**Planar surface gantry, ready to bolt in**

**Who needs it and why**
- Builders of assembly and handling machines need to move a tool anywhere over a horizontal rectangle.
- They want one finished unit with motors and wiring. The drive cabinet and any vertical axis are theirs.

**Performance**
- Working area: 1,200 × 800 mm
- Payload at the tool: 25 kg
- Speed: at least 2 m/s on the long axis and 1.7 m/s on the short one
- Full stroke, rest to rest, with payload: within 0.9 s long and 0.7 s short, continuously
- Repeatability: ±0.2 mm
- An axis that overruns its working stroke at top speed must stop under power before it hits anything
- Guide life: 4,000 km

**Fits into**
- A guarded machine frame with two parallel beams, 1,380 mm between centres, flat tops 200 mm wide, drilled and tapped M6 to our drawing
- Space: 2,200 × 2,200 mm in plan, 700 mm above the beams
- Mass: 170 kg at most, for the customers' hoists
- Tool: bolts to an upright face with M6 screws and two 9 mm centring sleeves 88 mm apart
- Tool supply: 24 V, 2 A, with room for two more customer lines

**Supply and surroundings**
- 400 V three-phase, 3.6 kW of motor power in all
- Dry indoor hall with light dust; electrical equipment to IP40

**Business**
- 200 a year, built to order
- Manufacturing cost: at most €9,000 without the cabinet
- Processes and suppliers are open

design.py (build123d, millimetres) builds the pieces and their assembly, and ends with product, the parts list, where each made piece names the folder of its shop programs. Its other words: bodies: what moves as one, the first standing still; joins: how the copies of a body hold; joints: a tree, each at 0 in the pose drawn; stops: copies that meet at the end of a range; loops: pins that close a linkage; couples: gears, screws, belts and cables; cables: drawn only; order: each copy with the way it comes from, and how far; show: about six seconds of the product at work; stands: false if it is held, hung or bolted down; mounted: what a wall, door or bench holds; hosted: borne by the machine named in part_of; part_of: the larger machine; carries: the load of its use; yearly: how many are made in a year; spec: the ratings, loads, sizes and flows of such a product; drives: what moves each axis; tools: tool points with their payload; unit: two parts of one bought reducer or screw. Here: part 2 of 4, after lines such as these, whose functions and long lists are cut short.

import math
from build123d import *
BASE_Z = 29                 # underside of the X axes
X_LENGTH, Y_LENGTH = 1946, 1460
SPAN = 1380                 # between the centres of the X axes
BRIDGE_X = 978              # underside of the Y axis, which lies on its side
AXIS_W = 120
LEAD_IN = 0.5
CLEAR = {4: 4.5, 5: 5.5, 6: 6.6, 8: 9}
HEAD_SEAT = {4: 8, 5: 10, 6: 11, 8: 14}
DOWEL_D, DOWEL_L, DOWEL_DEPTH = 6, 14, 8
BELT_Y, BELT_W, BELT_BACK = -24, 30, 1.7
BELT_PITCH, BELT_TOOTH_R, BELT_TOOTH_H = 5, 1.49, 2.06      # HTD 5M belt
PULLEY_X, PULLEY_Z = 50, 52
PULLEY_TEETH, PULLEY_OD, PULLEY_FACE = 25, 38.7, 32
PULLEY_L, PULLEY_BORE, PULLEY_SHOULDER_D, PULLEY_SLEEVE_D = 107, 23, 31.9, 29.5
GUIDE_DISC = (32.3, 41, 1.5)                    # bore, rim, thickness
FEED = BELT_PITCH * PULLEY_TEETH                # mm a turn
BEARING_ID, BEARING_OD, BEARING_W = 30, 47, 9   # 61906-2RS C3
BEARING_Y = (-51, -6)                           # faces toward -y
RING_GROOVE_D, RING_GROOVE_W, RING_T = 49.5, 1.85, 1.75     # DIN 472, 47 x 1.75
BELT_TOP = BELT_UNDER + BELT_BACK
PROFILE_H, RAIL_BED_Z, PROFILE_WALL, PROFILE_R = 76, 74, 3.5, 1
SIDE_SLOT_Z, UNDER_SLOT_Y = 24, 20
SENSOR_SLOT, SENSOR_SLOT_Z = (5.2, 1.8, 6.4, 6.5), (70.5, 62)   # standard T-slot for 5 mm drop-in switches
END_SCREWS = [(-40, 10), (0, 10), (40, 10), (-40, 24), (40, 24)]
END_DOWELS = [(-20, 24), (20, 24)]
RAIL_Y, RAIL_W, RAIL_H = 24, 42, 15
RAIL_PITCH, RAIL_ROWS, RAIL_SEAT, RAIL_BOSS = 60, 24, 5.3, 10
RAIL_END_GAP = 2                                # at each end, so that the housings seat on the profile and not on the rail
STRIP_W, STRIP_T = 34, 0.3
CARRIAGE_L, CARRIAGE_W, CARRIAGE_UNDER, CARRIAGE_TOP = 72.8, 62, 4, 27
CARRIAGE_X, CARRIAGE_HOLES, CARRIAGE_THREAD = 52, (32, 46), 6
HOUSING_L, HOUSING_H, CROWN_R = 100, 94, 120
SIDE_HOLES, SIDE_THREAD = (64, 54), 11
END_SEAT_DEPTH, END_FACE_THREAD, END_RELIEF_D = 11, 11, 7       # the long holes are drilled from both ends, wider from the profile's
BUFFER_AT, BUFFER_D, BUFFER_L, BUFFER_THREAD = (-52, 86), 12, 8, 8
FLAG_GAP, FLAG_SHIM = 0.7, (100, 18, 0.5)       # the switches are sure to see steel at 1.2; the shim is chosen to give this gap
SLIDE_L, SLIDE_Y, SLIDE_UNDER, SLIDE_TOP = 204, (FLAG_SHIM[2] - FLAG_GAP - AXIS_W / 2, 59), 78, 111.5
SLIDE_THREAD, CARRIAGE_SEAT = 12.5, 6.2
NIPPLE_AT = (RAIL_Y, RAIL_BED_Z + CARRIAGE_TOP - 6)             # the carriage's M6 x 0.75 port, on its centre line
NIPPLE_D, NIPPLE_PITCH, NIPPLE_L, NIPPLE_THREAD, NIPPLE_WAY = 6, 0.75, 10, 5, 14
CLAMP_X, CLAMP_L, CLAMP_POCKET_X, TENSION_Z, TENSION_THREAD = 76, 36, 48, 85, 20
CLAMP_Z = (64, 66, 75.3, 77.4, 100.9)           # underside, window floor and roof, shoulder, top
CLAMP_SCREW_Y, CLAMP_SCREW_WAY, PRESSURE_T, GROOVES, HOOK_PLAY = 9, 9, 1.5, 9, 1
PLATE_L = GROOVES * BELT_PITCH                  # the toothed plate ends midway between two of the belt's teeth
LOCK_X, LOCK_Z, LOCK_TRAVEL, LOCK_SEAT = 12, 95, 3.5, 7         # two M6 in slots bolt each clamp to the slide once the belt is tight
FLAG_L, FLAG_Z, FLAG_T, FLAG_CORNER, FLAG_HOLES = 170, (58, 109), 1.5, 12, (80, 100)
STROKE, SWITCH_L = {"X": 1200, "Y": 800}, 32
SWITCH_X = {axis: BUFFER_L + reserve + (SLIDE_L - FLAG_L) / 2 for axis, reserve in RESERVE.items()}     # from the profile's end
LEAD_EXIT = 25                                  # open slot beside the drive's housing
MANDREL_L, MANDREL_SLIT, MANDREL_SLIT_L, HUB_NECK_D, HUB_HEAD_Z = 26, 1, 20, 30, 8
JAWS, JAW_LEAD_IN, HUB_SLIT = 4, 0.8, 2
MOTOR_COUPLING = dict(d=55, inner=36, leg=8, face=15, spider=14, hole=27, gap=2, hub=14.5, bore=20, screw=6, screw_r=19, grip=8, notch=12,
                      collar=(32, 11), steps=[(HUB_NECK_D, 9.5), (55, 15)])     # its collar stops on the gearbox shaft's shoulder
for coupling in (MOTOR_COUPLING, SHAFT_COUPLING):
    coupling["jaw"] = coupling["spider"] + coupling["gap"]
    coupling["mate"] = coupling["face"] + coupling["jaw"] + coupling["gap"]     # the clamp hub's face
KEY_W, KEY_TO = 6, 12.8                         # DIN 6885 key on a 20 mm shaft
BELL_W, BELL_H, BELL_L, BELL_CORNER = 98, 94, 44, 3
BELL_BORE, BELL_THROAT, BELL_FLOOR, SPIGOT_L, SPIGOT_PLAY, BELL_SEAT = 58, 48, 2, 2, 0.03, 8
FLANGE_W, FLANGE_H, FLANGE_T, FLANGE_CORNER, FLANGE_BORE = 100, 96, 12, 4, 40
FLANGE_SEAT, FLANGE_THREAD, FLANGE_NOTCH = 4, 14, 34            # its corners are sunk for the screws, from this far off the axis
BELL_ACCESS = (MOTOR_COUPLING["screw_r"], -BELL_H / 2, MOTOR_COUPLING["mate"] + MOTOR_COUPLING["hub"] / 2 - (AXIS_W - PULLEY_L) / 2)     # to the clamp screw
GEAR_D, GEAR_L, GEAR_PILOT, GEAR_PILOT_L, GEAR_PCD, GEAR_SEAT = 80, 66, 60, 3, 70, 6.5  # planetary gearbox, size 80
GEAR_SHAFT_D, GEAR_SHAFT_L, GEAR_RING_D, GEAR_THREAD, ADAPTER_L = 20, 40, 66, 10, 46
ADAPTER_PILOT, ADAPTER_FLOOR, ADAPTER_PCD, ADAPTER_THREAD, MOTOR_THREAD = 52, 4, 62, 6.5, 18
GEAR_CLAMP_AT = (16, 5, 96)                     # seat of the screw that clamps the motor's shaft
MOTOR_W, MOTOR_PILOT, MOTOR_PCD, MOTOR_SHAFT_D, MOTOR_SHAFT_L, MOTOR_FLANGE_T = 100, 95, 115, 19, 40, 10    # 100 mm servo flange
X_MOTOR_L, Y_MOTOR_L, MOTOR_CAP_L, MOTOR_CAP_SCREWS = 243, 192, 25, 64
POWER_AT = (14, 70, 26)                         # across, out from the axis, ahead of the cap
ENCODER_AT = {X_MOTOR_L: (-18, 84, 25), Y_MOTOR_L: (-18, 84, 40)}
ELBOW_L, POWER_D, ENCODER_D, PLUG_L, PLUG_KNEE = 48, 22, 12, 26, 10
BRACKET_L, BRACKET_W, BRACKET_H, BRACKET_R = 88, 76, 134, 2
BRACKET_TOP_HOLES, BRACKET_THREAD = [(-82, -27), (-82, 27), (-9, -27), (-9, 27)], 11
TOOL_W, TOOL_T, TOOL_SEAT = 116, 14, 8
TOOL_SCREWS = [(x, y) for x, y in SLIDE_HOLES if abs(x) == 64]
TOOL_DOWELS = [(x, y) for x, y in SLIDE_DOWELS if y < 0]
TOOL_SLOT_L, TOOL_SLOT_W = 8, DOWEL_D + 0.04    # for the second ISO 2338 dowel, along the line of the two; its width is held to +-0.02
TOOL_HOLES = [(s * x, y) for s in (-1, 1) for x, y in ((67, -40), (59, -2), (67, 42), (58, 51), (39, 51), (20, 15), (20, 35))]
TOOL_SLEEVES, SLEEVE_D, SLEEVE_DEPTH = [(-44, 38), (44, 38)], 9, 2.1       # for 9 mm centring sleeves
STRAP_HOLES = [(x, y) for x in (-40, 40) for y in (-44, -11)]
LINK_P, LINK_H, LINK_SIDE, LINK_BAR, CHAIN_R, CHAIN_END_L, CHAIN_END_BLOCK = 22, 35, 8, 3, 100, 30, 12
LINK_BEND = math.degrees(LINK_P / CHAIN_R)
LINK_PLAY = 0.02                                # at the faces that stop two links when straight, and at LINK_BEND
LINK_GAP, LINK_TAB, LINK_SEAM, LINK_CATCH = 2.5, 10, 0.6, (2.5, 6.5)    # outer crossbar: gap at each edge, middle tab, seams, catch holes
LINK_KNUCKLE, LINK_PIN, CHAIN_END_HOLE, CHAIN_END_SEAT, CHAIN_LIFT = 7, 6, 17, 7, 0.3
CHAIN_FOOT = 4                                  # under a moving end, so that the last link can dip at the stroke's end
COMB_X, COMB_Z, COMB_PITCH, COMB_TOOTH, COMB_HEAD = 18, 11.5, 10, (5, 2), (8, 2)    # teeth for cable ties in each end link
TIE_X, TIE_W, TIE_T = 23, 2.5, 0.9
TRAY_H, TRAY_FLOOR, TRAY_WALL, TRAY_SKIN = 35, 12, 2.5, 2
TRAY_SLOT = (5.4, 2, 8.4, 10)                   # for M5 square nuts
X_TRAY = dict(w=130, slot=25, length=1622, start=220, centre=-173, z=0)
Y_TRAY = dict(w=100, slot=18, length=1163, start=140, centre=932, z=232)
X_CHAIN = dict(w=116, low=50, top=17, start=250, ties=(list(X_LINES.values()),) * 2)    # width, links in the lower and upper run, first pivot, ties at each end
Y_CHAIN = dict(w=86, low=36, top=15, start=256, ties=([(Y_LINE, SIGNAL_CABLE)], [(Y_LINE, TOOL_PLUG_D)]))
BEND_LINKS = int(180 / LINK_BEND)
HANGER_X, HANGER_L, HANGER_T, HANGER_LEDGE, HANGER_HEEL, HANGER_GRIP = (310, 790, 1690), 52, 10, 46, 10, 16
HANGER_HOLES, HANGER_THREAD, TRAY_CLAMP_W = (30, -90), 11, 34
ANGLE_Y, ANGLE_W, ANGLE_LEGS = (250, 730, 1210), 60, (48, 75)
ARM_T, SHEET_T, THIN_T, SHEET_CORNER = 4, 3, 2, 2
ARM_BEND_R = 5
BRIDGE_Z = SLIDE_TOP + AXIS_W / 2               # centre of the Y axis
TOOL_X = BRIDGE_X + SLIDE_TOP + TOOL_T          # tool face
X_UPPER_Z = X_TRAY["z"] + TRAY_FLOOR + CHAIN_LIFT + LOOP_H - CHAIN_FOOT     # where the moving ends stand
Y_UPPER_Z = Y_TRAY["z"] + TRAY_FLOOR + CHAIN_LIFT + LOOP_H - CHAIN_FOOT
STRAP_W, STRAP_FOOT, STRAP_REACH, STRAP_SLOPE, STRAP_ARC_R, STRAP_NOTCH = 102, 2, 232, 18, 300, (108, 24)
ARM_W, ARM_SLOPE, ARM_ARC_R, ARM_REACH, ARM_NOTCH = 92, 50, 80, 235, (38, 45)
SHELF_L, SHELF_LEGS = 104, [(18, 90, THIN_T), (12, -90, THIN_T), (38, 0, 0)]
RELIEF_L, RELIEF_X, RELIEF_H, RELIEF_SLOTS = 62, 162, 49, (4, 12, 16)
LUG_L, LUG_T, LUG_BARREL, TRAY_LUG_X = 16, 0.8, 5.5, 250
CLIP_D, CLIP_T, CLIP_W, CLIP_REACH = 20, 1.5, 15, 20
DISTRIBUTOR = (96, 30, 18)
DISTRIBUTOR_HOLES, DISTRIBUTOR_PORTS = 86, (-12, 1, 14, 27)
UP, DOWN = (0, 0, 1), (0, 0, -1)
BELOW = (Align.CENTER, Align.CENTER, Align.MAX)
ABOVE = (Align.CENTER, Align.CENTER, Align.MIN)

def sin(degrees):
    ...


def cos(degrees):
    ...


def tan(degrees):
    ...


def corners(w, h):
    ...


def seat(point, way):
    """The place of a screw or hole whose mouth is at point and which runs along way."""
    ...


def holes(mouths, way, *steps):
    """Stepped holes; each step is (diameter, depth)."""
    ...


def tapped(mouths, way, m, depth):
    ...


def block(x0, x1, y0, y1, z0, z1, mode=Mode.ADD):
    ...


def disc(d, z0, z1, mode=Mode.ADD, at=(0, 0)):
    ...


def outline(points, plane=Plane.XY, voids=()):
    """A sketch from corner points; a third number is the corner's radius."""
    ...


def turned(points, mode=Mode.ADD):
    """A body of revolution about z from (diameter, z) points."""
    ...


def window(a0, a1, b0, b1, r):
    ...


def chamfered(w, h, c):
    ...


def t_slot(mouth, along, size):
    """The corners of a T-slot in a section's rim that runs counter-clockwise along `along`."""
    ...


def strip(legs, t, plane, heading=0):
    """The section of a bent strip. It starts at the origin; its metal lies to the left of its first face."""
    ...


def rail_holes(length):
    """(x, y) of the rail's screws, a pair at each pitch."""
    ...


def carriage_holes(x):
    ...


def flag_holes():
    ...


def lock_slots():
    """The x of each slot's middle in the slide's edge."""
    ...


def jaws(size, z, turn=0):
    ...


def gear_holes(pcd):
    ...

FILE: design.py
def make_tool_plate():
    with BuildPart() as plate:
        with BuildSketch():
            RectangleRounded(SLIDE_L, TOOL_W, 1)
        extrude(amount=TOOL_T)
        holes([(*p, TOOL_T) for p in TOOL_SCREWS], DOWN, (HEAD_SEAT[6], TOOL_SEAT), (CLEAR[6], TOOL_T))
        holes([(*p, TOOL_T) for p in TOOL_HOLES], DOWN, (6, TOOL_T))
        holes([(*p, TOOL_T) for p in TOOL_SLEEVES], DOWN, (SLEEVE_D, SLEEVE_DEPTH), (6, TOOL_T))
        holes([(*p, TOOL_T) for p in STRAP_HOLES], DOWN, (5, TOOL_T))
        # A reamed hole locates the plate on one dowel; a slot in the underside squares it on the other and takes up their distance
        holes([(*TOOL_DOWELS[0], TOOL_T)], DOWN, (DOWEL_D, TOOL_T))
        with BuildSketch():
            with Locations(TOOL_DOWELS[1]):
                SlotOverall(TOOL_SLOT_L, TOOL_SLOT_W)
        extrude(amount=DOWEL_DEPTH, mode=Mode.SUBTRACT)
    return plate.part


# ================================================================ Trays and chain brackets
def chain_holes(chain):
    return (chain["w"] - CHAIN_END_BLOCK) / 2


def tray_section(tray, chain):
    edge, top, under, wide = tray["w"] / 2, chain_holes(chain), tray["slot"], TRAY_SLOT[2] / 2 + TRAY_SKIN
    half = [*t_slot((under, 0), (1, 0), TRAY_SLOT), (edge, 0, 0.5), (edge, 3), (edge - 5, 3), (edge - 5, 8), (edge, 8),
            (edge, TRAY_H, 0.5), (edge - TRAY_WALL, TRAY_H, 0.5), (edge - TRAY_WALL, TRAY_FLOOR, 1), *t_slot((top, TRAY_FLOOR), (-1, 0), TRAY_SLOT)]
    spans = [(wide - under, under - wide), (under + wide, top - wide), (wide - top, -under - wide)]
    return half + [(-p[0], *p[1:]) for p in half[::-1]], [window(a, b, TRAY_SKIN, TRAY_FLOOR - TRAY_SKIN, 1) for a, b in spans]


def make_tray(tray, chain):
    rim, rooms = tray_section(tray, chain)
    with BuildPart() as part:
        extrude(outline(rim, Plane.YZ, rooms), tray["length"], dir=(1, 0, 0))
    return part.part


def make_x_tray():
    return make_tray(X_TRAY, X_CHAIN)


def make_y_tray():
    return make_tray(Y_TRAY, Y_CHAIN)


TRAY_SIDE = X_TRAY["centre"] + X_TRAY["w"] / 2
TRAY_CLAMP_Y = TRAY_SIDE - TRAY_WALL + TRAY_CLAMP_W / 2
TRAY_SCREW_Y = X_TRAY["centre"] + X_TRAY["slot"]


def hanger_section():
    face, ledge = -AXIS_W / 2, TRAY_SIDE - HANGER_LEDGE
    rim = [(ledge, -HANGER_T, 1), (face + HANGER_HEEL, -HANGER_T, 1), (face + HANGER_HEEL, 0, 1), (face, 0), (face, TRAY_H, 1),
           (TRAY_SIDE, TRAY_H), (TRAY_SIDE, 0), (ledge, 0, 1)]
    return rim, [window(TRAY_SIDE + 8, face - 8, -2, 15, 3)]


def make_tray_hanger():
    rim, rooms = hanger_section()
    reach = -AXIS_W / 2 - TRAY_SIDE
    with BuildPart() as hanger:
        extrude(outline(rim, Plane.YZ, rooms), HANGER_L / 2, both=True)
        holes([(0, TRAY_SIDE, SIDE_SLOT_Z)], (0, 1, 0), (HEAD_SEAT[6], reach - HANGER_GRIP), (CLEAR[6], reach))
        tapped([(side * HANGER_HOLES[0] / 2, HANGER_HOLES[1], TRAY_H) for side in (-1, 1)], DOWN, 5, HANGER_THREAD)
        holes([(0, TRAY_SCREW_Y, -HANGER_T)], UP, (CLEAR[5], HANGER_T))
    return hanger.part


def make_tray_clamp():
    with BuildPart() as clamp:
        with BuildSketch():
            RectangleRounded(HANGER_L, TRAY_CLAMP_W, 2)
        extrude(amount=SHEET_T)
        holes([(side * HANGER_HOLES[0] / 2, HANGER_HOLES[1] - TRAY_CLAMP_Y, 0) for side in (-1, 1)], UP, (CLEAR[5], SHEET_T))
    return clamp.part


# A bent piece lies with its first leg along +x on z = 0, and y runs across it.
# Holes: (x, y, z, way, diameter), from the face that its first leg lies on.
ANGLE_BENDS = [(ANGLE_LEGS[0], 90, SHEET_T), (ANGLE_LEGS[1], 0, 0)]
ANGLE_CORNER = ANGLE_LEGS[0] + 2 * SHEET_T
ANGLE_Z = Y_TRAY["z"] - ANGLE_CORNER
ANGLE_HOLES = [(BRIDGE_Z + UNDER_SLOT_Y - ANGLE_Z, 0, 0, UP, CLEAR[6]),
               *[(ANGLE_CORNER, 0, BRIDGE_X - Y_TRAY["centre"] + side * Y_TRAY["slot"], (-1, 0, 0), CLEAR[5]) for side in (-1, 1)]]


def make_bent(legs, t, width, drilled, notch=None):
    with BuildPart() as part:
        extrude(strip(legs, t, Plane.XZ), width / 2, both=True)
        if notch:
            block(*notch, Mode.SUBTRACT)
        fillet([edge for edge in part.edges().filter_by(GeomType.LINE) if abs(edge.length - t) < 1e-4], SHEET_CORNER)
        for x, y, z, way, d in drilled:
            holes([(x, y, z)], way, (d, t))
    return part.part


def make_tray_angle():
    return make_bent(ANGLE_BENDS, SHEET_T, ANGLE_W, ANGLE_HOLES)


def upper_pivot(chain):
    """Where the moving end's pivot lies along its chain."""
    return chain["start"] + LINK_P * (chain["low"] - chain["top"] + sum(cos(LINK_BEND * i) for i in range(1, BEND_LINKS + 1)))


STRAP_Z = BRIDGE_Z + STRAP_FOOT
STRAP_TOP = Y_UPPER_Z - ARM_T - STRAP_Z
STRAP_BENDS = [(STRAP_TOP - ARM_BEND_R * cos(STRAP_SLOPE) - 2 * ARM_T * sin(STRAP_SLOPE) - STRAP_ARC_R * (1 - cos(STRAP_SLOPE)), STRAP_SLOPE - 90, ARM_BEND_R),
               (2 * ARM_T, -STRAP_SLOPE, STRAP_ARC_R),
               (STRAP_REACH - ARM_BEND_R * (1 - sin(STRAP_SLOPE)) - 2 * ARM_T * cos(STRAP_SLOPE) - STRAP_ARC_R * sin(STRAP_SLOPE), 0, 0)]
STRAP_SCREWS = [(BRIDGE_Z - y - STRAP_Z, x, 0, UP, CLEAR[5]) for x, y in STRAP_HOLES]
STRAP_BOLTS = [(STRAP_TOP, SPAN / 2 - upper_pivot(Y_CHAIN) + CHAIN_END_HOLE, Y_TRAY["centre"] - TOOL_X + side * chain_holes(Y_CHAIN), (1, 0, 0), CLEAR[5])
               for side in (-1, 1)]


def make_strap():
    """Rises from the tool plate and arches over the bridge to the Y chain's moving end."""
    return make_bent(STRAP_BENDS, ARM_T, STRAP_W, STRAP_SCREWS + STRAP_BOLTS,
                     (STRAP_TOP, STRAP_TOP + ARM_T, STRAP_W / 2 - STRAP_NOTCH[1], STRAP_W / 2, -STRAP_REACH, STRAP_NOTCH[0] - STRAP_REACH))


ARM_X, ARM_Z = BRIDGE_X - 2 - ARM_W / 2, SLIDE_TOP + BRACKET_H
ARM_DROP = ARM_Z - X_UPPER_Z + ARM_T
ARM_RADII = ARM_ARC_R + ARM_BEND_R + ARM_T
ARM_RAMP = (ARM_DROP - ARM_RADII * (1 - cos(ARM_SLOPE))) / sin(ARM_SLOPE)
ARM_END = ARM_REACH + BRACKET_W / 2
ARM_BENDS = [(BRACKET_W, -ARM_SLOPE, ARM_ARC_R), (ARM_RAMP, ARM_SLOPE, ARM_BEND_R),
             (ARM_END - BRACKET_W - ARM_RADII * sin(ARM_SLOPE) - ARM_RAMP * cos(ARM_SLOPE), 0, 0)]
ARM_SCREWS = [(BRACKET_W / 2 - y, BRIDGE_X + x - ARM_X, 0, UP, CLEAR[5]) for x, y in BRACKET_TOP_HOLES]
ARM_BOLTS = [(BRACKET_W / 2 - X_TRAY["centre"] + side * chain_holes(X_CHAIN), upper_pivot(X_CHAIN) - CHAIN_END_HOLE - ARM_X, -ARM_DROP, UP, CLEAR[5])
             for side in (-1, 1)]


def make_chain_arm():
    """Curves down from the near bridge bracket to the X chain's moving end."""
    return make_bent(ARM_BENDS, ARM_T, ARM_W, ARM_SCREWS + ARM_BOLTS,
                     (ARM_END - ARM_NOTCH[1], ARM_END, -ARM_W / 2, ARM_NOTCH[0] - ARM_W / 2, -ARM_DROP, ARM_T - ARM_DROP))


SHELF_Y = TRAY_CLAMP_Y + TRAY_CLAMP_W / 2 - 4
SHELF_RISE = SHELF_LEGS[1][0] + 3 * THIN_T
SHELF_REACH = SHELF_LEGS[0][0] + 3 * THIN_T + SHELF_LEGS[2][0] - DISTRIBUTOR[1] / 2
SHELF_HOLES = [*[(SHELF_Y - HANGER_HOLES[1], side * HANGER_HOLES[0] / 2, 0, UP, CLEAR[5]) for side in (-1, 1)],
               *[(SHELF_REACH, side * DISTRIBUTOR_HOLES / 2, SHELF_RISE, UP, CLEAR[4]) for side in (-1, 1)]]


def make_distributor_shelf():
    return make_bent(SHELF_LEGS, THIN_T, SHELF_L, SHELF_HOLES)


RELIEF_BASE = Y_TRAY["w"] - 2 * TRAY_WALL - 2 * THIN_T - 2
RELIEF_BENDS = [(RELIEF_BASE, 90, THIN_T), (RELIEF_H - 2 * THIN_T, 0, 0)]
RELIEF_START = Y_TRAY["w"] / 2 - TRAY_WALL - 1
RELIEF_HOLES = [*[(RELIEF_START + side * chain_holes(Y_CHAIN), 0, 0, UP, CLEAR[5]) for side in (-1, 1)],
                *[(RELIEF_BASE + 2 * THIN_T, k * RELIEF_SLOTS[2], z, (-1, 0, 0), RELIEF_SLOTS[0]) for k in (-1, 0, 1) for z in (RELIEF_SLOTS[1], RELIEF_SLOTS[1] + 8)]]


def make_strain_relief():
    """Stands in the Y tray ahead of the chain; the tool's lead is tied to its upright."""
    return make_bent(RELIEF_BENDS, THIN_T, RELIEF_L, RELIEF_HOLES)


# ================================================================ Bought parts
def hex_socket(key, top, depth):
    extrude(outline([(key / 2 / cos(30) * cos(60 * k), key / 2 / cos(30) * sin(60 * k)) for k in range(6)], Plane.XY.offset(top)), depth, dir=DOWN, mode=Mode.SUBTRACT)


def make_cap_screw(m, length):
    head, key = {4: (7, 3), 5: (8.5, 4), 6: (10, 5), 8: (13, 6)}[m]
    with BuildPart() as screw:
        turned([(0, -length), (m, -length), (m, 0), (head, 0), (head, 0.9 * m), (0.9 * head, m), (0, m)])
        hex_socket(key, m, 0.55 * m)
    return screw.part


def make_button_screw(m, length):
    head, high, key = {4: (7.6, 2.2, 2.5), 5: (9.5, 2.75, 3), 8: (14, 4.4, 5)}[m]
    with BuildPart() as screw:
        turned([(0, -length), (m, -length), (m, 0), (head, 0), (head, 0.15 * high), (0.9 * head, 0.4 * high), (0.42 * head, high), (0, high)])
        hex_socket(key, high, 0.6 * high)
    return screw.part


def make_set_screw(m, length):
    with BuildPart() as screw:
        disc(m, -length, 0)
        hex_socket(m / 2, 0, m)
    return screw.part


def make_dowel():
    with BuildPart() as dowel:
        disc(DOWEL_D, 0, DOWEL_L)
        chamfer(dowel.edges().filter_by(GeomType.CIRCLE), 0.6)
    return dowel.part


def make_nut():
    with BuildPart() as nut:
        with BuildSketch():
            RegularPolygon(3.5, 6, major_radius=False)
            Circle(2, mode=Mode.SUBTRACT)
        extrude(amount=3.2)
    return nut.part


def make_lock_nut():
    with BuildPart() as nut:
        with BuildSketch():
            RegularPolygon(4, 6, major_radius=False)
        extrude(amount=4.7)
        disc(7.5, 4.7, 6.2)
        disc(5, 0, 6.2, Mode.SUBTRACT)
    return nut.part


def make_slot_nut(length, width, thick, m):
    """Its face lies on z = 0, against the slot's lips."""
    with BuildPart() as nut:
        Box(length, width, thick, align=BELOW)
        disc(m, -thick, 0, Mode.SUBTRACT)
    return nut.part


def make_ring(inner, outer, z0, z1):
    with BuildPart() as ring:
        disc(outer, z0, z1)
        disc(inner, z0, z1, Mode.SUBTRACT)
    return ring.part


def make_bearing_outer():
    with BuildPart() as ring:
        turned([(BEARING_OD, 0), (BEARING_OD, BEARING_W), (41.5, BEARING_W), (41.5, BEARING_W - 0.3), (35.6, BEARING_W - 0.3), (35.6, 0.3), (41.5, 0.3), (41.5, 0)])
    return ring.part


def make_bearing_inner():
    return make_ring(BEARING_ID, 35.5, 0, BEARING_W)


def make_retaining_ring():
    with BuildPart() as ring:
        with BuildSketch():
            Circle(RING_GROOVE_D / 2)
            with Locations((0.8, 0)):
                Circle(21.2, mode=Mode.SUBTRACT)
            with Locations((BEARING_OD / 2, 0)):
                Rectangle(10, 12, mode=Mode.SUBTRACT)
        extrude(amount=-RING_T)
    return ring.part


def rail_section(play=0):
    w, h = RAIL_W / 2 + play, RAIL_H + play
    half = [(w, 0), (w, 4.5), (w - 2.5, 7), (w - 2.5, 9), (w, 11.5), (w, h - 2), (w - 2, h)]
    return half + [(-y, z) for y, z in half[::-1]]


def rail_length(length):
    """Of the rail on a profile of this length."""
    return length - 2 * RAIL_END_GAP


def make_rail(length):
    with BuildPart() as rail:
        extrude(outline(rail_section(), Plane.YZ.offset(RAIL_END_GAP)), rail_length(length), dir=(1, 0, 0))
        block(0, length, -STRIP_W / 2, STRIP_W / 2, RAIL_H - STRIP_T, RAIL_H, Mode.SUBTRACT)
        holes([(x, y - RAIL_Y, RAIL_H) for x, y in rail_holes(length)], DOWN, (7.5, RAIL_SEAT), (CLEAR[4], RAIL_H))
    return rail.part


def make_rail_strip(length):
    with BuildPart() as cover:
        block(RAIL_END_GAP, length - RAIL_END_GAP, -STRIP_W / 2, STRIP_W / 2, RAIL_H - STRIP_T, RAIL_H)
    return cover.part


def grease_port(side):
    return (side * CARRIAGE_L / 2, NIPPLE_AT[0] - RAIL_Y, NIPPLE_AT[1] - RAIL_BED_Z)


def make_carriage():
    with BuildPart() as carriage:
        block(-26, 26, -CARRIAGE_W / 2, CARRIAGE_W / 2, CARRIAGE_UNDER, CARRIAGE_TOP)
        block(-CARRIAGE_L / 2, CARRIAGE_L / 2, 0.5 - CARRIAGE_W / 2, CARRIAGE_W / 2 - 0.5, CARRIAGE_UNDER, CARRIAGE_TOP - 0.5)
        extrude(outline(rail_section(0.04), Plane.YZ), CARRIAGE_L, both=True, mode=Mode.SUBTRACT)
        tapped([(*p, CARRIAGE_TOP) for p in corners(*CARRIAGE_HOLES)], DOWN, 6, CARRIAGE_THREAD)
        for side in (-1, 1):
            holes([grease_port(side)], (-side, 0, 0), (NIPPLE_D, NIPPLE_THREAD + 1))
    return carriage.part


def belt_phase(length):
    """How far past the top of a pulley the first belt tooth lies."""
    return -(length / 2 - PULLEY_X - CLAMP_X) % BELT_PITCH


def make_belt(length):
    """An open length whose ends lie in the clamps; drawn closed, with a plain stretch between them."""
    run, r = length / 2 - PULLEY_X, PULLEY_OD / 2
    root, waist = BELT_TOOTH_R + 0.03, BELT_TOOTH_H - BELT_TOOTH_R

    def point(s, depth):
        """s runs from the middle of the upper run, round the pulley at -x, to the middle of the lower run."""
        turn = min(max(s - run, 0), FEED / 2) * 360 / FEED
        return (-min(s, run) + max(s - run - FEED / 2, 0) - (r - depth) * sin(turn), (r - depth) * cos(turn))

    first, half = CLAMP_X - BELT_PITCH * (GROOVES // 2), 2 * run + FEED / 2
    form = ((-root, 0), (-BELT_TOOTH_R, waist), (0, BELT_TOOTH_H), (BELT_TOOTH_R, waist), (root, 0))
    teeth = [[point(first + k * BELT_PITCH + ds, depth) for ds, depth in form] for k in range(int((half - first - 2 * root) / BELT_PITCH) + 1)]
    teeth += [[(-x, z) for x, z in tooth[::-1]] for tooth in teeth[::-1]]
    toothed = Wire([edge for (a, b, tip, c, e), after in zip(teeth, teeth[1:] + teeth[:1])
                    for edge in (Edge.make_line(a, b), Edge.make_three_point_arc(b, tip, c), Edge.make_line(c, e), Edge.make_line(e, after[0]))])
    with BuildSketch() as back:
        SlotCenterToCenter(2 * run, PULLEY_OD + 2 * BELT_BACK)
    section = Plane.XZ.offset(-BELT_W / 2) * Face(back.wire(), [toothed])
    with BuildPart() as belt:
        extrude(section, BELT_W, dir=(0, -1, 0), clean=False)
    return belt.part


def make_buffer():
    with BuildPart() as buffer:
        turned([(0, -6), (4, -6), (4, 0), (BUFFER_D, 0), (BUFFER_D, BUFFER_L - 1), (BUFFER_D - 2, BUFFER_L), (0, BUFFER_L)])
    return buffer.part


def make_grease_nipple():
    """Screws into a carriage's end at z = 0, and stands in the slide's notch, behind its cap."""
    with BuildPart() as nipple:
        with BuildSketch():
            RegularPolygon(4, 6, major_radius=False)
        extrude(amount=3)
        turned([(0, -NIPPLE_THREAD), (NIPPLE_D, -NIPPLE_THREAD), (NIPPLE_D, 3), (4.8, 5), (6.5, 7), (6.5, 8), (4, NIPPLE_L), (0, NIPPLE_L)])
    return nipple.part


def slot_cover_length(axis, length, far):
    """From a switch to where its lead leaves the slot; far: the switch at the other end of the axis."""
    return (length - 2 * HOUSING_L - SWITCH_X[axis] if far else SWITCH_X[axis]) - SWITCH_L / 2 - LEAD_EXIT


def make_slot_cover(length):
    """Keeps a switch's lead in its slot, clear of the flag; its face lies on z = 0."""
    opening, lip = SENSOR_SLOT[:2]
    half = [(opening / 2, 0), (opening / 2, -lip), (opening / 2 + 0.4, -lip), (opening / 2 - 0.2, -lip - 0.6)]
    with BuildPart() as cover:
        extrude(outline(half + [(-y, z) for y, z in half[::-1]], Plane.YZ), length, dir=(1, 0, 0))
    return cover.part


def make_hole_plug():
    with BuildPart() as plug:
        d = HEAD_SEAT[6]
        turned([(0, 0), (d, 0), (d, -1.5), (d + 0.6, -2), (d + 0.6, -3), (d - 0.6, -5), (0, -5)])
    return plug.part


def make_earth_lug(m):
    """Its lead leaves along +x."""
    with BuildPart() as lug:
        disc(11, 0, LUG_T)
        block(0, LUG_L, -LUG_BARREL / 2, LUG_BARREL / 2, 0, LUG_T)
        with Locations(seat((LUG_L, 0, LUG_BARREL / 2 + 0.2), (-1, 0, 0))):
            Cylinder(LUG_BARREL / 2, 7, align=BELOW)
        disc(m + 0.4, 0, LUG_T, Mode.SUBTRACT)
    return lug.part


def make_cable_clip():
    """Its screw is the origin; its loop lies toward +x, about y."""
    r = CLIP_D / 2 + CLIP_T
    with BuildPart() as clip:
        block(-CLIP_W / 2, CLIP_REACH, -CLIP_W / 2, CLIP_W / 2, 0.2, 2 * CLIP_T)
        block(-CLIP_W / 2, CLIP_W / 2, -CLIP_W / 2, CLIP_W / 2, 0, 2 * CLIP_T)
        with Locations(seat((CLIP_REACH, 0, r + 0.1), (0, 1, 0))):
            Cylinder(r, CLIP_W)
            Cylinder(CLIP_D / 2, CLIP_W, mode=Mode.SUBTRACT)
        disc(CLEAR[6], 0, 2 * CLIP_T, Mode.SUBTRACT)
    return clip.part


def make_switch():
    """Drops into a sensor slot from outside, its face flush at z = 0. Four spring arms catch under the lips, and its set screw lifts it against them."""
    opening, lip, _, depth = SENSOR_SLOT
    side, under, barb = opening / 2 - 0.1, 0.4 - depth, 0.5
    with BuildPart() as switch:
        Box(SWITCH_L, 2 * side, -under, align=BELOW)
        for a, b in corners(2, 2):
            block(3 * a, 15 * a, 1.3 * b, side * b, under, 0.2 - lip, Mode.SUBTRACT)
            block(3 * a, 14.5 * a, (side - 0.5) * b, side * b, under, -lip)
            extrude(outline([(side * b, -lip), ((side + barb) * b, -lip), (side * b, -lip - 2)], Plane.YZ.offset(13 * a)), 1.5, both=True)
        holes([(0, 0, 0)], DOWN, (2.5, depth))
    return switch.part


def make_cable_tie(d):
    """Drawn tight round a tooth, whose face lies on z = 0, and the lead of diameter d that runs along x on it."""
    (wide, thick), r = COMB_TOOTH, d / 2
    with BuildPart() as tie:
        for grow, mode in ((TIE_T, Mode.ADD), (0, Mode.SUBTRACT)):
            half = [(wide / 2 + grow, -thick - grow), (wide / 2 + grow, 0), (r + grow, r)]
            with BuildSketch(Plane.YZ):
                Polygon(*half, *[(-y, z) for y, z in half[::-1]], align=None)
                with Locations((0, r)):
                    Circle(r + grow)
            extrude(amount=TIE_W / 2, both=True, mode=mode)
        block(-2, 2, -2, 2, d + TIE_T / 2, d + 3.5)
    return tie.part


def make_spider(size):
    with BuildPart() as spider:
        disc(size["d"] - 0.2, 0, size["spider"])
        for turn in (0, 0.5):
            extrude(jaws(size, 0, turn), size["spider"], dir=UP, mode=Mode.SUBTRACT)
        disc(size["hole"], 0, size["spider"], Mode.SUBTRACT)
    return spider.part


# Gearbox
GEAR_TOP = GEAR_L + ADAPTER_L


def make_gearbox_case():
    with BuildPart() as case:
        disc(GEAR_PILOT - 0.02, -GEAR_PILOT_L, 0)
        disc(GEAR_D, 0, GEAR_L)
        disc(ADAPTER_PILOT - 0.02, GEAR_L, GEAR_L + 3)
        turned([(0, -GEAR_PILOT_L), (25.1, -GEAR_PILOT_L), (25.1, 2), (47, 2), (47, 28), (GEAR_RING_D, 28), (GEAR_RING_D, 56), (35.1, 56),
                (35.1, GEAR_L + 3), (0, GEAR_L + 3)], Mode.SUBTRACT)
        tapped([(*p, 0) for p in gear_holes(GEAR_PCD)], UP, 6, GEAR_THREAD)
        tapped([(*p, GEAR_L) for p in gear_holes(ADAPTER_PCD)], DOWN, 5, ADAPTER_THREAD)
    return case.part


def make_gearbox_adapter():
    floor = GEAR_L + ADAPTER_FLOOR
    with BuildPart() as adapter:
        extrude(outline(chamfered(MOTOR_W, MOTOR_W, 4), Plane.XY.offset(GEAR_L)), ADAPTER_L, dir=UP)
        turned([(0, GEAR_L), (ADAPTER_PILOT + 2 * LEAD_IN, GEAR_L), (ADAPTER_PILOT, GEAR_L + LEAD_IN), (ADAPTER_PILOT, floor), (76, floor), (76, GEAR_TOP - 3.5),
                (MOTOR_PILOT, GEAR_TOP - 3.5), (MOTOR_PILOT, GEAR_TOP - LEAD_IN), (MOTOR_PILOT + 2 * LEAD_IN, GEAR_TOP), (0, GEAR_TOP)], Mode.SUBTRACT)
        holes([(*p, GEAR_L) for p in gear_holes(ADAPTER_PCD)], UP, (CLEAR[5], ADAPTER_FLOOR))
        tapped([(*p, GEAR_TOP) for p in gear_holes(MOTOR_PCD)], DOWN, 8, MOTOR_THREAD)
        holes([GEAR_CLAMP_AT], (0, 1, 0), (HEAD_SEAT[6], MOTOR_W))
    return adapter.part


def make_gearbox_bearings():
    return make_ring(25.1, 47, 2, 26)


def sun_d(ratio):
    return GEAR_RING_D / (ratio - 1)


def make_gearbox_output(ratio):
    planet = (GEAR_RING_D - sun_d(ratio)) / 2
    with BuildPart() as output:
        turned([(0, -GEAR_SHAFT_L), (GEAR_SHAFT_D - 2, -GEAR_SHAFT_L), (GEAR_SHAFT_D, 1 - GEAR_SHAFT_L), (GEAR_SHAFT_D, -4), (25, -4), (25, 29), (62, 29), (62, 37), (0, 37)])
        block(0.3 - KEY_TO, 0, -KEY_W / 2, KEY_W / 2, -30, -8)
        with Locations((0, 0, 37)), PolarLocations((sun_d(ratio) + planet) / 2, 3):
            Cylinder(planet / 2 - 0.2, 17, align=ABOVE)
    return output.part


def make_gearbox_input(ratio):
    with BuildPart() as sun:
        turned([(0, 38), (sun_d(ratio), 38), (sun_d(ratio), 55), (35, 55), (35, 88), (48, 88), (48, 104), (MOTOR_SHAFT_D, 104),
                (MOTOR_SHAFT_D, GEAR_TOP - MOTOR_SHAFT_L), (0, GEAR_TOP - MOTOR_SHAFT_L)])
        block(0, 24, -HUB_SLIT / 2, HUB_SLIT / 2, 80, 104, Mode.SUBTRACT)
        holes([GEAR_CLAMP_AT], (0, 1, 0), (HEAD_SEAT[6], 24))
        holes([GEAR_CLAMP_AT], (0, -1, 0), (CLEAR[6], GEAR_CLAMP_AT[1]), (6, 30))
    return sun.part


# Servo motor: z = 0 is its flange
def motor_section(z):
    with BuildSketch(Plane.XY.offset(z)) as sketch:
        Rectangle(MOTOR_W - 2, MOTOR_W - 2)
        Circle(MOTOR_PCD / 2 + 3, mode=Mode.INTERSECT)
        with Locations(*gear_holes(MOTOR_PCD)):
            Circle(7.5, mode=Mode.SUBTRACT)
    return sketch.sketch

def make_motor_housing(length):
    end, encoder = length - MOTOR_CAP_L, ENCODER_AT[length]
    with BuildPart() as housing:
        extrude(outline(chamfered(MOTOR_W, MOTOR_W, 4)), MOTOR_FLANGE_T, dir=UP)
        disc(MOTOR_PILOT - 0.02, -3, 0)
        extrude(motor_section(MOTOR_FLANGE_T), end - MOTOR_FLANGE_T, dir=UP)
        with BuildSketch(Plane.XY.offset(MOTOR_FLANGE_T)):
            with PolarLocations(MOTOR_W / 2 + 2.5, 4), GridLocations(0, 17, 1, 4):
                Circle(4.5)
        extrude(amount=end, mode=Mode.SUBTRACT)
        holes([(*p, 0) for p in gear_holes(MOTOR_PCD)], UP, (CLEAR[8], MOTOR_FLANGE_T))
        turned([(0, -3), (20.2, -3), (20.2, 0), (47, 0), (47, 16), (84, 16), (84, end - 16), (47, end - 16), (47, end - 2), (20.2, end - 2), (20.2, end), (0, end)], Mode.SUBTRACT)
        holes([(*p, end) for p in corners(MOTOR_CAP_SCREWS, MOTOR_CAP_SCREWS)], DOWN, (4, 12))
        # Angled M23 power socket and straight M12 encoder socket
        for (x, out, back), d in ((POWER_AT, POWER_D), (encoder, ENCODER_D)):
            block(x - d / 2 - 3, x + d / 2 + 3, MOTOR_W / 2 - 4, MOTOR_W / 2 + 2, end - back - d / 2 - 3, end - back + d / 2 + 3)
            with Locations(seat((x, out, end - back), (0, -1, 0))):
                Cylinder(d / 2 - 1, out - MOTOR_W / 2, align=BELOW)
        disc(POWER_D, end - POWER_AT[2] - ELBOW_L, end - POWER_AT[2] + POWER_D / 2, at=POWER_AT[:2])
        holes([(*POWER_AT[:2], end - POWER_AT[2] - ELBOW_L)], UP, (POWER_D - 4, 5))
        holes([(*encoder[:2], end - encoder[2])], (0, -1, 0), (ENCODER_D - 4, 5))
    return housing.part


def make_motor_cap():
    dome, rim = 300, MOTOR_CAP_L - 5
    dimples = [(16 * i, 16 * j) for i in range(-2, 3) for j in range(-2, 3) if abs(i * j) < 4]
    with BuildPart() as cap:
        extrude(motor_section(0), MOTOR_CAP_L, dir=UP)
        with Locations((0, 0, MOTOR_CAP_L - dome)):
            Sphere(dome, rotation=(90, 0, 0), mode=Mode.INTERSECT)
        disc(76, 0, rim - 2, Mode.SUBTRACT)
        for x, y in dimples:
            disc(5, MOTOR_CAP_L - 1.5 - (x * x + y * y) / (2 * dome), MOTOR_CAP_L, Mode.SUBTRACT, (x, y))
        holes([(*p, MOTOR_CAP_L) for p in corners(MOTOR_CAP_SCREWS, MOTOR_CAP_SCREWS)], DOWN, (7.5, 8), (CLEAR[4], MOTOR_CAP_L))
    return cap.part


def make_motor_stator(length):
    z0, z1 = 30, length - MOTOR_CAP_L - 60
    with BuildPart() as stator:
        turned([(58, z0 - 12), (80, z0 - 12), (80, z0), (84, z0), (84, z1), (80, z1), (80, z1 + 12), (58, z1 + 12), (58, z1), (53, z1), (53, z0), (58, z0)])
    return stator.part


def make_motor_rotor(length):
    end = length - MOTOR_CAP_L
    with BuildPart() as rotor:
        turned([(0, -MOTOR_SHAFT_L), (MOTOR_SHAFT_D, -MOTOR_SHAFT_L), (MOTOR_SHAFT_D, -3), (20, -3), (20, 14.1), (26, 14.1), (26, 30), (52, 30), (52, end - 60),
                (26, end - 60), (26, end - 38), (66, end - 38), (66, end - 35), (26, end - 35), (26, end - 16.1), (20, end - 16.1), (20, end), (8, end),
                (8, end + 6), (36, end + 6), (36, end + 7), (0, end + 7)])
    return rotor.part


def make_motor_bearing():
    return make_ring(20.1, 47, 0, 14)


def make_motor_brake():
    """Magnet body, armature and counterplate round the rotor's brake disc; z = 0 is the rear bearing's wall."""
    with BuildPart() as brake:
        turned([(30, 0), (78, 0), (78, -26), (40, -26), (40, -22.2), (68, -22.2), (68, -18.8), (30, -18.8)])
    return brake.part


def make_motor_encoder():
    """Sensor board and shell round the rotor's code disc."""
    with BuildPart() as encoder:
        turned([(22, 0), (50, 0), (50, 15), (0, 15), (0, 8), (40, 8), (40, 5), (22, 5)])
    return encoder.part


def make_plug(d, cable, length=PLUG_L):
    """Its keyed insert points to -z, into the socket."""
    with BuildPart() as plug:
        turned([(0, -4), (d - 4, -4), (d - 4, 0), (d + 2, 0), (d + 2, 0.4 * length), (d, 0.4 * length), (d, 0.75 * length), (cable + 2, length), (0, length)])
    return plug.part


def make_angled_plug(d, cable):
    """Its keyed insert points to -z, and its lead leaves along +x."""
    with BuildPart() as plug:
        turned([(0, -4), (d - 4, -4), (d - 4, 0), (d + 2, 0), (d + 2, 4), (d, 4), (d, PLUG_KNEE + d / 2), (0, PLUG_KNEE + d / 2)])
        with Locations(seat((0, 0, PLUG_KNEE), (1, 0, 0))):
            Cylinder(cable / 2 + 1.5, PLUG_L, align=BELOW)
    return plug.part


def make_distributor():
    length, width, high = DISTRIBUTOR
    with BuildPart() as box:
        Box(length, width, 6, align=ABOVE)
        Box(length - 22, width, high, align=ABOVE)
        fillet(box.edges().filter_by(Axis.Z), 2)
        holes([(side * DISTRIBUTOR_HOLES / 2, 0, 0) for side in (-1, 1)], UP, (CLEAR[4], high))
        disc(12, high, high + 12, at=(-27, 0))
        for side in (-1, 1):
            with Locations(*[seat((x, side * width / 2, high / 2 + 2), (0, -side, 0)) for x in DISTRIBUTOR_PORTS]):
                Cylinder(4.5, 3, align=ABOVE)
            holes([(x, side * (width / 2 + 3), high / 2 + 2) for x in DISTRIBUTOR_PORTS], (0, -side, 0), (4, 5))
    return box.part


def knuckle(width, x, front):
    """Half of a link's pivot: the front half has the eyes, the rear half the pins."""
    outer, middle, inner = width / 2, (width - LINK_SIDE) / 2, width / 2 - LINK_SIDE
    for side in (-1, 1):
        with Locations(seat((x, side * middle, 0), (0, -side, 0))):
            Cylinder(LINK_KNUCKLE + 0.2, middle - inner, align=BELOW if front else ABOVE, mode=Mode.SUBTRACT)
            Cylinder(LINK_KNUCKLE, outer - middle, align=ABOVE if front else BELOW)
            Cylinder(LINK_PIN / 2 + 0.05 * front, outer - middle, align=ABOVE, mode=Mode.SUBTRACT if front else Mode.ADD)


def link_face(sign, x):
    """The end of a side plate at pivot x. Its outer half stops the chain when straight, its inner half at the bend's radius."""
    x += sign * LINK_PLAY
    return [(x, -LINK_H / 2), (x, 0), (x + sign * LINK_H / 2 * tan(LINK_BEND / 2), LINK_H / 2)]


def make_chain_link(chain):
    """Its outer crossbar, at -z, snaps open to take the cables; drawn as one with the link."""
    w, inner, outer = chain["w"], chain["w"] / 2 - LINK_SIDE, -LINK_H / 2
    with BuildPart() as link:
        extrude(outline(link_face(1, 0) + link_face(-1, LINK_P)[::-1], Plane.XZ), w / 2, both=True)
        Box(3 * LINK_P, 2 * inner, LINK_H - 2 * LINK_BAR, mode=Mode.SUBTRACT)
        for side in (-1, 1):
            for x in (0, LINK_P):
                block(x - LINK_GAP, x + LINK_GAP, side * LINK_TAB / 2, side * inner, outer, outer + LINK_BAR, Mode.SUBTRACT)
            for z in (outer, -outer - LINK_SEAM):
                block(0, LINK_P, side * (inner - LINK_SEAM), side * inner, z, z + LINK_SEAM, Mode.SUBTRACT)
            holes([(x, side * (w - LINK_SIDE) / 2, outer) for x in (LINK_CATCH[1], LINK_P - LINK_CATCH[1])], UP, (LINK_CATCH[0], 1.5))
        knuckle(w, 0, False)
        knuckle(w, LINK_P, True)
    return link.part


def make_chain_end(chain, moving):
    """Its pivot is the origin. The fixed end lies behind it and is screwed down on its outer side, the moving end ahead and on its inner side."""
    w, inner, sign = chain["w"], chain["w"] / 2 - CHAIN_END_BLOCK, 1 if moving else -1
    far, foot = sign * CHAIN_END_L, sign * (LINK_H / 2 + (CHAIN_FOOT if moving else CHAIN_LIFT))
    teeth, level = int(inner / COMB_PITCH - 0.5), (sign * COMB_Z, sign * (COMB_Z + COMB_TOOTH[1]))
    with BuildPart() as end:
        extrude(outline(link_face(sign, 0) + [(far, LINK_H / 2), (far, -LINK_H / 2)], Plane.XZ), w / 2, both=True)
        Box(3 * CHAIN_END_L, 2 * inner, LINK_H - 2 * LINK_BAR, mode=Mode.SUBTRACT)
        block(-sign, sign * 12, LINK_SIDE - w / 2, w / 2 - LINK_SIDE, LINK_BAR - LINK_H / 2, LINK_H / 2 - LINK_BAR, Mode.SUBTRACT)
        knuckle(w, 0, not moving)
        block(8 if moving else -12, far, -w / 2, w / 2, sign * LINK_H / 2, foot)
        # Open comb in the floor of its mouth: a tie passes round each T-headed tooth and its cable
        block(sign * COMB_X, far, -inner, inner, 0, foot, Mode.SUBTRACT)
        block(sign * (COMB_X - LINK_BAR), sign * COMB_X, -inner, inner, level[0], foot)
        for y in (k * COMB_PITCH for k in range(-teeth, teeth + 1)):
            block(sign * COMB_X, far, y - COMB_TOOTH[0] / 2, y + COMB_TOOTH[0] / 2, *level)
            block(far - sign * COMB_HEAD[1], far, y - COMB_HEAD[0] / 2, y + COMB_HEAD[0] / 2, *level)
        mouths = [(sign * CHAIN_END_HOLE, side * chain_holes(chain), -sign * LINK_H / 2) for side in (-1, 1)]
        holes(mouths, (0, 0, sign), (9, CHAIN_END_SEAT), (CLEAR[5], LINK_H + CHAIN_FOOT))
    return end.part


# ================================================================ Layout
PLACES, BODIES, JOINS, JOINTS, STOPS, LOOPS, CABLES, ORDER = {}, {"frame": []}, [], [], [], [], [], []
GANTRY = Pos(0, 0, BASE_Z)
NEAR_AXIS = GANTRY
FAR_AXIS = GANTRY * Pos(X_LENGTH, SPAN, 0) * Rot(0, 0, 180)
Y_AXIS = GANTRY * Location(Plane((BRIDGE_X, (SPAN + Y_LENGTH) / 2, BRIDGE_Z), x_dir=(0, -1, 0), z_dir=(1, 0, 0)))
PLUS_X, MINUS_X, PLUS_Y, MINUS_Y = (1, 0, 0), (-1, 0, 0), (0, 1, 0), (0, -1, 0)


def frame_at(origin, x_dir, z_dir):
    return Location(Plane(origin, x_dir=x_dir, z_dir=z_dir))


def point_in(frame, *point):
    return [round(v, 4) for v in (frame * Pos(*point)).position]


def way_in(frame, way):
    return [round(v, 4) for v in (frame * Pos(*way)).position - frame.position]


def put(piece, body, *places):
    """Places copies of a piece on a body and gives their names."""
    taken = PLACES.setdefault(piece, [])
    names = [f"{piece}-{len(taken) + k + 1}" for k in range(len(places))]
    taken.extend(places)
    BODIES.setdefault(body, []).extend(names)
    return names


def placed(piece, shape):
    return [place * shape for place in PLACES[piece]]


def step(names, frame, way, travel):
    return {"put": names, "from": way_in(frame, way), "travel": travel}


def group(name, steps, frame, way, travel):
    return [{"group": name, "steps": steps}, step(["@" + name], frame, way, travel)]


def fasten(piece, body, frame, mouths, way, travel=60):
    """Screws, nuts or dowels that go in along way. Screws in metal get medium thread locker, all but those of the earth lugs."""
    return step(put(piece, body, *[frame * seat(p, way) for p in mouths]), frame, -Vector(way), travel)


def join(first, second, how):
    JOINS.extend([a, b, how] for a in first for b in second)


def end_housing(label, frame, length, far_end, base, wheel, caps):
    """An end housing with its pulley, screwed to the profile; caps: the sides whose bore is unused."""
    sign, x0 = (-1, length) if far_end else (1, 0)
    out, turn = (-sign, 0, 0), belt_phase(length) * 360 / FEED
    axle = frame * frame_at((x0 + sign * PULLEY_X, 0, PULLEY_Z), (-sign * sin(turn), 0, cos(turn)), PLUS_Y)
    housing = put("Right housing" if far_end else "Left housing", base, frame * Pos(x0, 0, 0))
    pulley = put("Pulley", wheel, axle)
    wheel_steps = [{"put": pulley}]
    for y, way, travel in ((BELT_Y - PULLEY_FACE / 2 - GUIDE_DISC[2], DOWN, 20), (BELT_Y + PULLEY_FACE / 2, UP, 65)):
        wheel_steps.append(step(put("Guide disc", wheel, axle * Pos(0, 0, y)), axle, way, travel))
    for y, way, travel in zip(BEARING_Y, (DOWN, UP), (15, 65)):
        inner, outer = put("Bearing inner ring", wheel, axle * Pos(0, 0, y)), put("Bearing outer ring", base, axle * Pos(0, 0, y))
        join(inner, pulley, "press")
        wheel_steps.append(step(inner + outer, axle, way, travel))
    ring = put("Retaining ring", base, axle * Pos(0, 0, BEARING_Y[0]))
    join(ring, housing, "snap")
    buffer = put("Buffer", base, frame * seat((x0 + sign * HOUSING_L, *BUFFER_AT), out))
    steps = [{"put": housing}, *group(label + " pulley", wheel_steps, axle, DOWN, AXIS_W), step(ring, axle, DOWN, 15), step(buffer, frame, -Vector(out), 10)]
    for side in caps:
        cap = put("Bore cap", base, axle * seat((0, 0, side * AXIS_W / 2), (0, 0, -side)))
        join(cap, housing, "press")
        steps.append(step(cap, axle, (0, 0, side), 10))
    cover = put("Cover", base, frame * Pos(x0, BELT_Y, 0) * Rot(0, 0, 180 * far_end))
    join(cover, housing, "snap")
    dowels = step(put("Dowel", base, *[frame * seat((x0 + sign * (HOUSING_L + DOWEL_DEPTH), y, z), -Vector(out)) for y, z in END_DOWELS]), frame, out, 20)
    screws = fasten("Screw M6x100", base, frame, [(x0 + sign * END_SEAT_DEPTH, y, z) for y, z in END_SCREWS], -Vector(out), 120)
    return dict(steps=[dowels, *group(label + " housing", steps, frame, out, 30), screws], dowels=dowels["put"],
                cover=step(cover, frame, UP, 25), pulley=pulley, buffer=buffer[0], housing=housing)


def belt_axis(label, size, frame, length, base, carrier, wheels, caps, nuts=(), switches=None):
    """One toothed belt axis. wheels: the bodies of its pulleys at x = 0 and at its length; switches: the end that their leads leave by."""
    middle, inner = frame * Pos(length / 2, 0, 0), length - 2 * HOUSING_L
    profile = put(f"{size} profile", base, frame * Pos(HOUSING_L, 0, 0))
    bed = frame * Pos(HOUSING_L, RAIL_Y, RAIL_BED_Z)
    rail, cover_strip = put(f"{size} rail", base, bed), put(f"{size} rail strip", base, bed)
    join(cover_strip, rail, "glue")
    steps = [{"put": profile}, step(rail, frame, UP, 20),
             fasten("Screw M4x16", base, frame, [(HOUSING_L + x, y, RAIL_BED_Z + RAIL_H - RAIL_SEAT) for x, y in rail_holes(inner)], DOWN, 30),
             step(cover_strip, frame, UP, 10)]
    for side in (1, -1):
        place = middle * Pos(side * CARRIAGE_X, RAIL_Y, RAIL_BED_Z)
        steps += group(f"{label} carriage {side:+}", [{"put": put("Carriage", carrier, place)}, fasten("Grease nipple", carrier, place, [grease_port(side)], (-side, 0, 0), 10)],
                       frame, MINUS_X, length / 2 + 20)
    if nuts:
        steps.append(step(put("Slot nut", base, *[frame * place for place in nuts]), frame, MINUS_X, length))
    ends = [end_housing(f"{label} end {k + 1}", frame, length, k, base, wheels[k], caps[k]) for k in (0, 1)]
    for end in ends:
        join(end["dowels"], profile, "press")
        steps += end["steps"]
    if switches is not None:
        places = (HOUSING_L + SWITCH_X[size], length - HOUSING_L - SWITCH_X[size])[::-1 if switches else 1]
        spots = [frame * frame_at((x, -AXIS_W / 2, z), PLUS_X, MINUS_Y) for x, z in zip(places, SENSOR_SLOT_Z)]
        sensors = put("Switch", base, *spots)
        slot_covers = [put(f"{size} {piece}", base, spot * Rot(0, 0, 180 * (1 - switches)) * Pos(SWITCH_L / 2, 0, 0))[0]
                       for piece, spot in zip(("short slot cover", "slot cover"), spots)]
        join(sensors + slot_covers, profile, "snap")
        steps += [step(sensors, frame, MINUS_Y, 10), step(put("Set screw M2.5x5", base, *[spot * Pos(0, 0, 5 - SENSOR_SLOT[3]) for spot in spots]), frame, MINUS_Y, 10),
                  step(slot_covers, frame, MINUS_Y, 10)]
    clamps = [middle * Pos(side * CLAMP_X, BELT_Y, 0) * Rot(0, 0, 90 - 90 * side) for side in (-1, 1)]
    belt = put(f"{size} belt", base, middle * Pos(0, BELT_Y, PULLEY_Z))
    bodies = put("Belt clamp", carrier, *clamps)
    steps += [{"put": [body], "path": [way_in(clamp, (CLAMP_L, 0, 0)), way_in(clamp, (0, 0, 40))]} for body, clamp in zip(bodies, clamps)]
    steps += [{"put": put("Toothed plate", carrier, clamp), "path": [way_in(clamp, (0, 0, CLAMP_Z[1] - CLAMP_Z[0] + 0.5)), way_in(clamp, (PLATE_L, 0, 0))]} for clamp in clamps]
    steps.append({"put": belt, "in_place": "threaded"})
    for clamp in clamps:
        steps += [step(put("Pressure plate", carrier, clamp * Pos(0, 0, BELT_TOP)), clamp, PLUS_X, 45),
                  fasten("Set screw M4x16", carrier, clamp, [(0, side * CLAMP_SCREW_Y, BELT_TOP + PRESSURE_T + 16) for side in (-1, 1)], DOWN, 35)]
    slide = put("Slide", carrier, middle)
    steps += [step(slide, frame, UP, 40),
              fasten("Screw M6x10", carrier, middle, [(x, y, SLIDE_TOP - CARRIAGE_SEAT) for side in (-1, 1) for x, y in carriage_holes(side * CARRIAGE_X)], DOWN, 25)]
    # The M8 screws only draw the belt tight; the lock screws then hold each clamp against its pocket's wall, and carry the drive
    steps += [fasten("Button screw M8x60", carrier, clamp, [(CLAMP_L / 2, 0, TENSION_Z)], MINUS_X, 75) for clamp in clamps]
    steps.append(fasten("Screw M6x30", carrier, middle, [(x, SLIDE_Y[0] + LOCK_SEAT, LOCK_Z) for x in lock_slots()], PLUS_Y, 45))
    end_caps = []
    for hand, side in (("left", -1), ("right", 1)):
        place = middle * frame_at((side * SLIDE_L / 2, 0, 0), (0, side, 0), (side, 0, 0))
        end_caps += put(f"{size} {hand} slide cap", carrier, place)
        steps.append(step(end_caps[-1:], place, UP, 10))
    join(end_caps, slide, "press")
    if switches is not None:
        face = SLIDE_Y[0] - FLAG_SHIM[2]
        steps += [step(put("Flag shim", carrier, middle * frame_at((0, SLIDE_Y[0], FLAG_HOLES[1]), PLUS_X, MINUS_Y)), frame, MINUS_Y, 10),
                  step(put("Flag", carrier, middle * frame_at((0, face, FLAG_Z[0]), PLUS_X, MINUS_Y)), frame, MINUS_Y, 10),
                  fasten("Button screw M4x8", carrier, middle, [(x, face - FLAG_T, z) for x, _, z in flag_holes()], PLUS_Y, 15)]
    return dict(steps=steps + [end["cover"] for end in ends], ends=ends, belt=belt[0], slide=slide, caps=end_caps, clamp=bodies[0], middle=middle)


def expanding_hub(label, piece, frame, body, pulley):
    """Hub, cone and screw go into the pulley together; then the screw spreads the mandrel."""
    hub = put(piece, body, frame)
    join(hub, pulley, "clamp")
    steps = [{"put": hub}, step(put("Cone", body, frame), frame, DOWN, 20), fasten("Screw M8x40", body, frame, [(0, 0, HUB_HEAD_Z)], DOWN, 125)]
    return hub, group(label, steps, frame, UP, 100)


def clamp_hub(piece, size, frame, body, shaft):
    """frame: that of the coupling's expanding hub. Gives the hub and its place."""
    place = frame * Pos(0, 0, size["mate"]) * Rot(180, 0, 0)
    hub = put(piece, body, place)
    join(hub, shaft, "clamp")
    return hub, place


def drive(axis, frame, length, base, wheel, pulley, turns):
    """Coupling, gearbox and motor; frame lies on the pulley's outer end, z pointing away from the housing. turns: those of the access holes in coupling housing and adapter."""
    rotor_body, size = f"{axis} rotor", MOTOR_COUPLING
    mount = frame * Pos(0, 0, (AXIS_W - PULLEY_L) / 2)
    bell, flange = mount * Rot(0, 0, turns[0]), mount * Pos(0, 0, BELL_L)
    gearbox = flange * Pos(0, 0, FLANGE_T)
    case, motor = gearbox * Rot(0, 0, turns[1]), gearbox * Pos(0, 0, GEAR_TOP)
    end, encoder = length - MOTOR_CAP_L, ENCODER_AT[length]
    lantern, bell_plug = put("Coupling housing", base, bell), put("Hole plug", base, bell * seat(BELL_ACCESS, PLUS_Y))
    join(bell_plug, lantern, "press")
    steps = [step(lantern, frame, UP, 20),
             fasten("Screw M6x45", base, bell, [(*p, BELL_L - BELL_SEAT) for p in corners(*SIDE_HOLES)], DOWN)]
    hub, hub_steps = expanding_hub(f"{axis} motor hub", "Motor expanding hub", frame, wheel, pulley)
    spider = put("Motor spider", wheel, frame * Pos(0, 0, size["face"] + size["gap"]))
    output, sun = put(f"{axis} gearbox output", wheel, gearbox), put(f"{axis} gearbox input", rotor_body, case)
    adapter, hole_plug = put("Gearbox adapter", base, case), put("Hole plug", base, case * seat((GEAR_CLAMP_AT[0], MOTOR_W / 2, GEAR_CLAMP_AT[2]), MINUS_Y))
    join(hole_plug, adapter, "press")
    unit = put(f"{axis} gearbox case", base, case) + put(f"{axis} gearbox bearings", base, gearbox) + output + sun
    clamp, clamp_place = clamp_hub("Motor clamp hub", size, frame, wheel, output)
    join(spider, hub + clamp, "press")      # its legs are oversize and squeezed between the jaws; drawn as fitted
    gear_steps = [{"put": unit}, step(put("Gearbox flange", base, flange), frame, DOWN, 50),
                  fasten("Screw M6x14", base, flange, [(*p, GEAR_SEAT) for p in gear_holes(GEAR_PCD)], UP, 30),
                  step(clamp, frame, DOWN, 50), fasten("Screw M6x20", wheel, clamp_place, [(size["screw_r"], size["grip"], -size["hub"] / 2)], MINUS_Y)]
    rotor, stator = put(f"{axis} motor rotor", rotor_body, motor), put(f"{axis} motor stator", base, motor)
    join(rotor, sun, "clamp")
    housing = put(f"{axis} motor housing", base, motor)
    unit = (housing + rotor + stator + put(f"{axis} motor bearing", base, motor, motor * Pos(0, 0, end - 16)) + put(f"{axis} motor brake", base, motor * Pos(0, 0, end - 16))
            + put(f"{axis} motor encoder", base, motor * Pos(0, 0, end)) + put(f"{axis} motor cap", base, motor * Pos(0, 0, end))
            + put(f"{axis} motor screw", base, *[motor * Pos(*p, length - 8) for p in corners(MOTOR_CAP_SCREWS, MOTOR_CAP_SCREWS)]))
    # The flange is screwed down before the adapter goes on over its screws
    steps += [*hub_steps, step(spider, frame, UP, 50), *group(f"{axis} gearbox", gear_steps, frame, UP, 50),
              fasten("Screw M6x20", base, flange, [(*p, FLANGE_T - FLANGE_SEAT) for p in gear_holes(MOTOR_PCD)], DOWN, GEAR_TOP + 20), step(bell_plug, bell, MINUS_Y, 10),
              step(adapter, frame, UP, 50), fasten("Screw M5x10", base, case, [(*p, GEAR_L + ADAPTER_FLOOR) for p in gear_holes(ADAPTER_PCD)], DOWN), step(unit, frame, UP, 50),
              fasten("Screw M8x25", base, motor, [(*p, MOTOR_FLANGE_T) for p in gear_holes(MOTOR_PCD)], DOWN, length + 30),
              fasten("Screw M6x16", rotor_body, case, [GEAR_CLAMP_AT], MINUS_Y, MOTOR_W), step(hole_plug, case, PLUS_Y, 10)]
    sockets = [motor * seat((*POWER_AT[:2], end - POWER_AT[2] - ELBOW_L), UP), motor * frame_at((*encoder[:2], end - encoder[2]), DOWN, PLUS_Y)]
    for piece, socket in zip(("Power plug", "Encoder plug"), sockets):
        plug = put(piece, base, socket)
        join(plug, housing, "press")        # pushed on, then locked by its own screw ring
        steps.append(step(plug, socket, UP, 10))
    JOINTS.append({"name": rotor_body, "type": "hinge", "on": base, "moves": rotor_body, "at": point_in(motor, 0, 0, 0), "axis": JOINT_AXES[axis]})
    return dict(steps=steps, gears=sun + output, by=stator + rotor, leads=[sockets[0], sockets[1] * seat((0, 0, PLUG_KNEE), MINUS_X)])


def link_angles(chain, shift=0):
    """The slope of each link when the bend has rolled on by shift links."""
    return [min(max(LINK_BEND * (i - chain["low"] - shift), 0), 180) for i in range(1, chain["low"] + BEND_LINKS + chain["top"] + 1)]


def hinge_angles(chain, shift=0):
    slopes = link_angles(chain, shift)
    return [b - a for a, b in zip([0] + slopes, slopes)]


def first_hinge(chain, travel):
    """The links before this one never leave the tray, and are listed with it though they hinge like the rest."""
    return chain["low"] - math.ceil(travel / (2 * LINK_P))


def bend_at(axis, chain, travel, i):
    """The other hinges once the bend has rolled to hinge i, which then bends as the hinge at the bend's other end straightens.
    Those that stay as they are come first, then the others in the order in which the bend rolls over them."""
    rest, low = hinge_angles(chain), chain["low"]
    lower = i if i < low + BEND_LINKS // 2 else i - BEND_LINKS
    upper, way = lower + BEND_LINKS, -1 if lower < low else 1
    angles = {**dict.fromkeys(range(lower, upper), LINK_BEND), upper + 1 if way < 0 else lower - 1: 180 - BEND_LINKS * LINK_BEND}
    turns = {k: round(angles.get(k, 0) - rest[k], 3) for k in range(first_hinge(chain, travel), len(rest)) if k not in (lower, upper)}
    return {f"{axis} link {k + 1}": turns[k] for k in sorted(turns, key=lambda k: (turns[k] != 0, way * ((k - low) % BEND_LINKS)))}


def tie_down(body, place, d, to):
    """A cable tie, drawn tight round a lead and the copies in `to`."""
    tie = put(f"Cable tie {d}", body, place)
    join(tie, to, "tie")
    return {"put": tie, "in_place": "tied"}
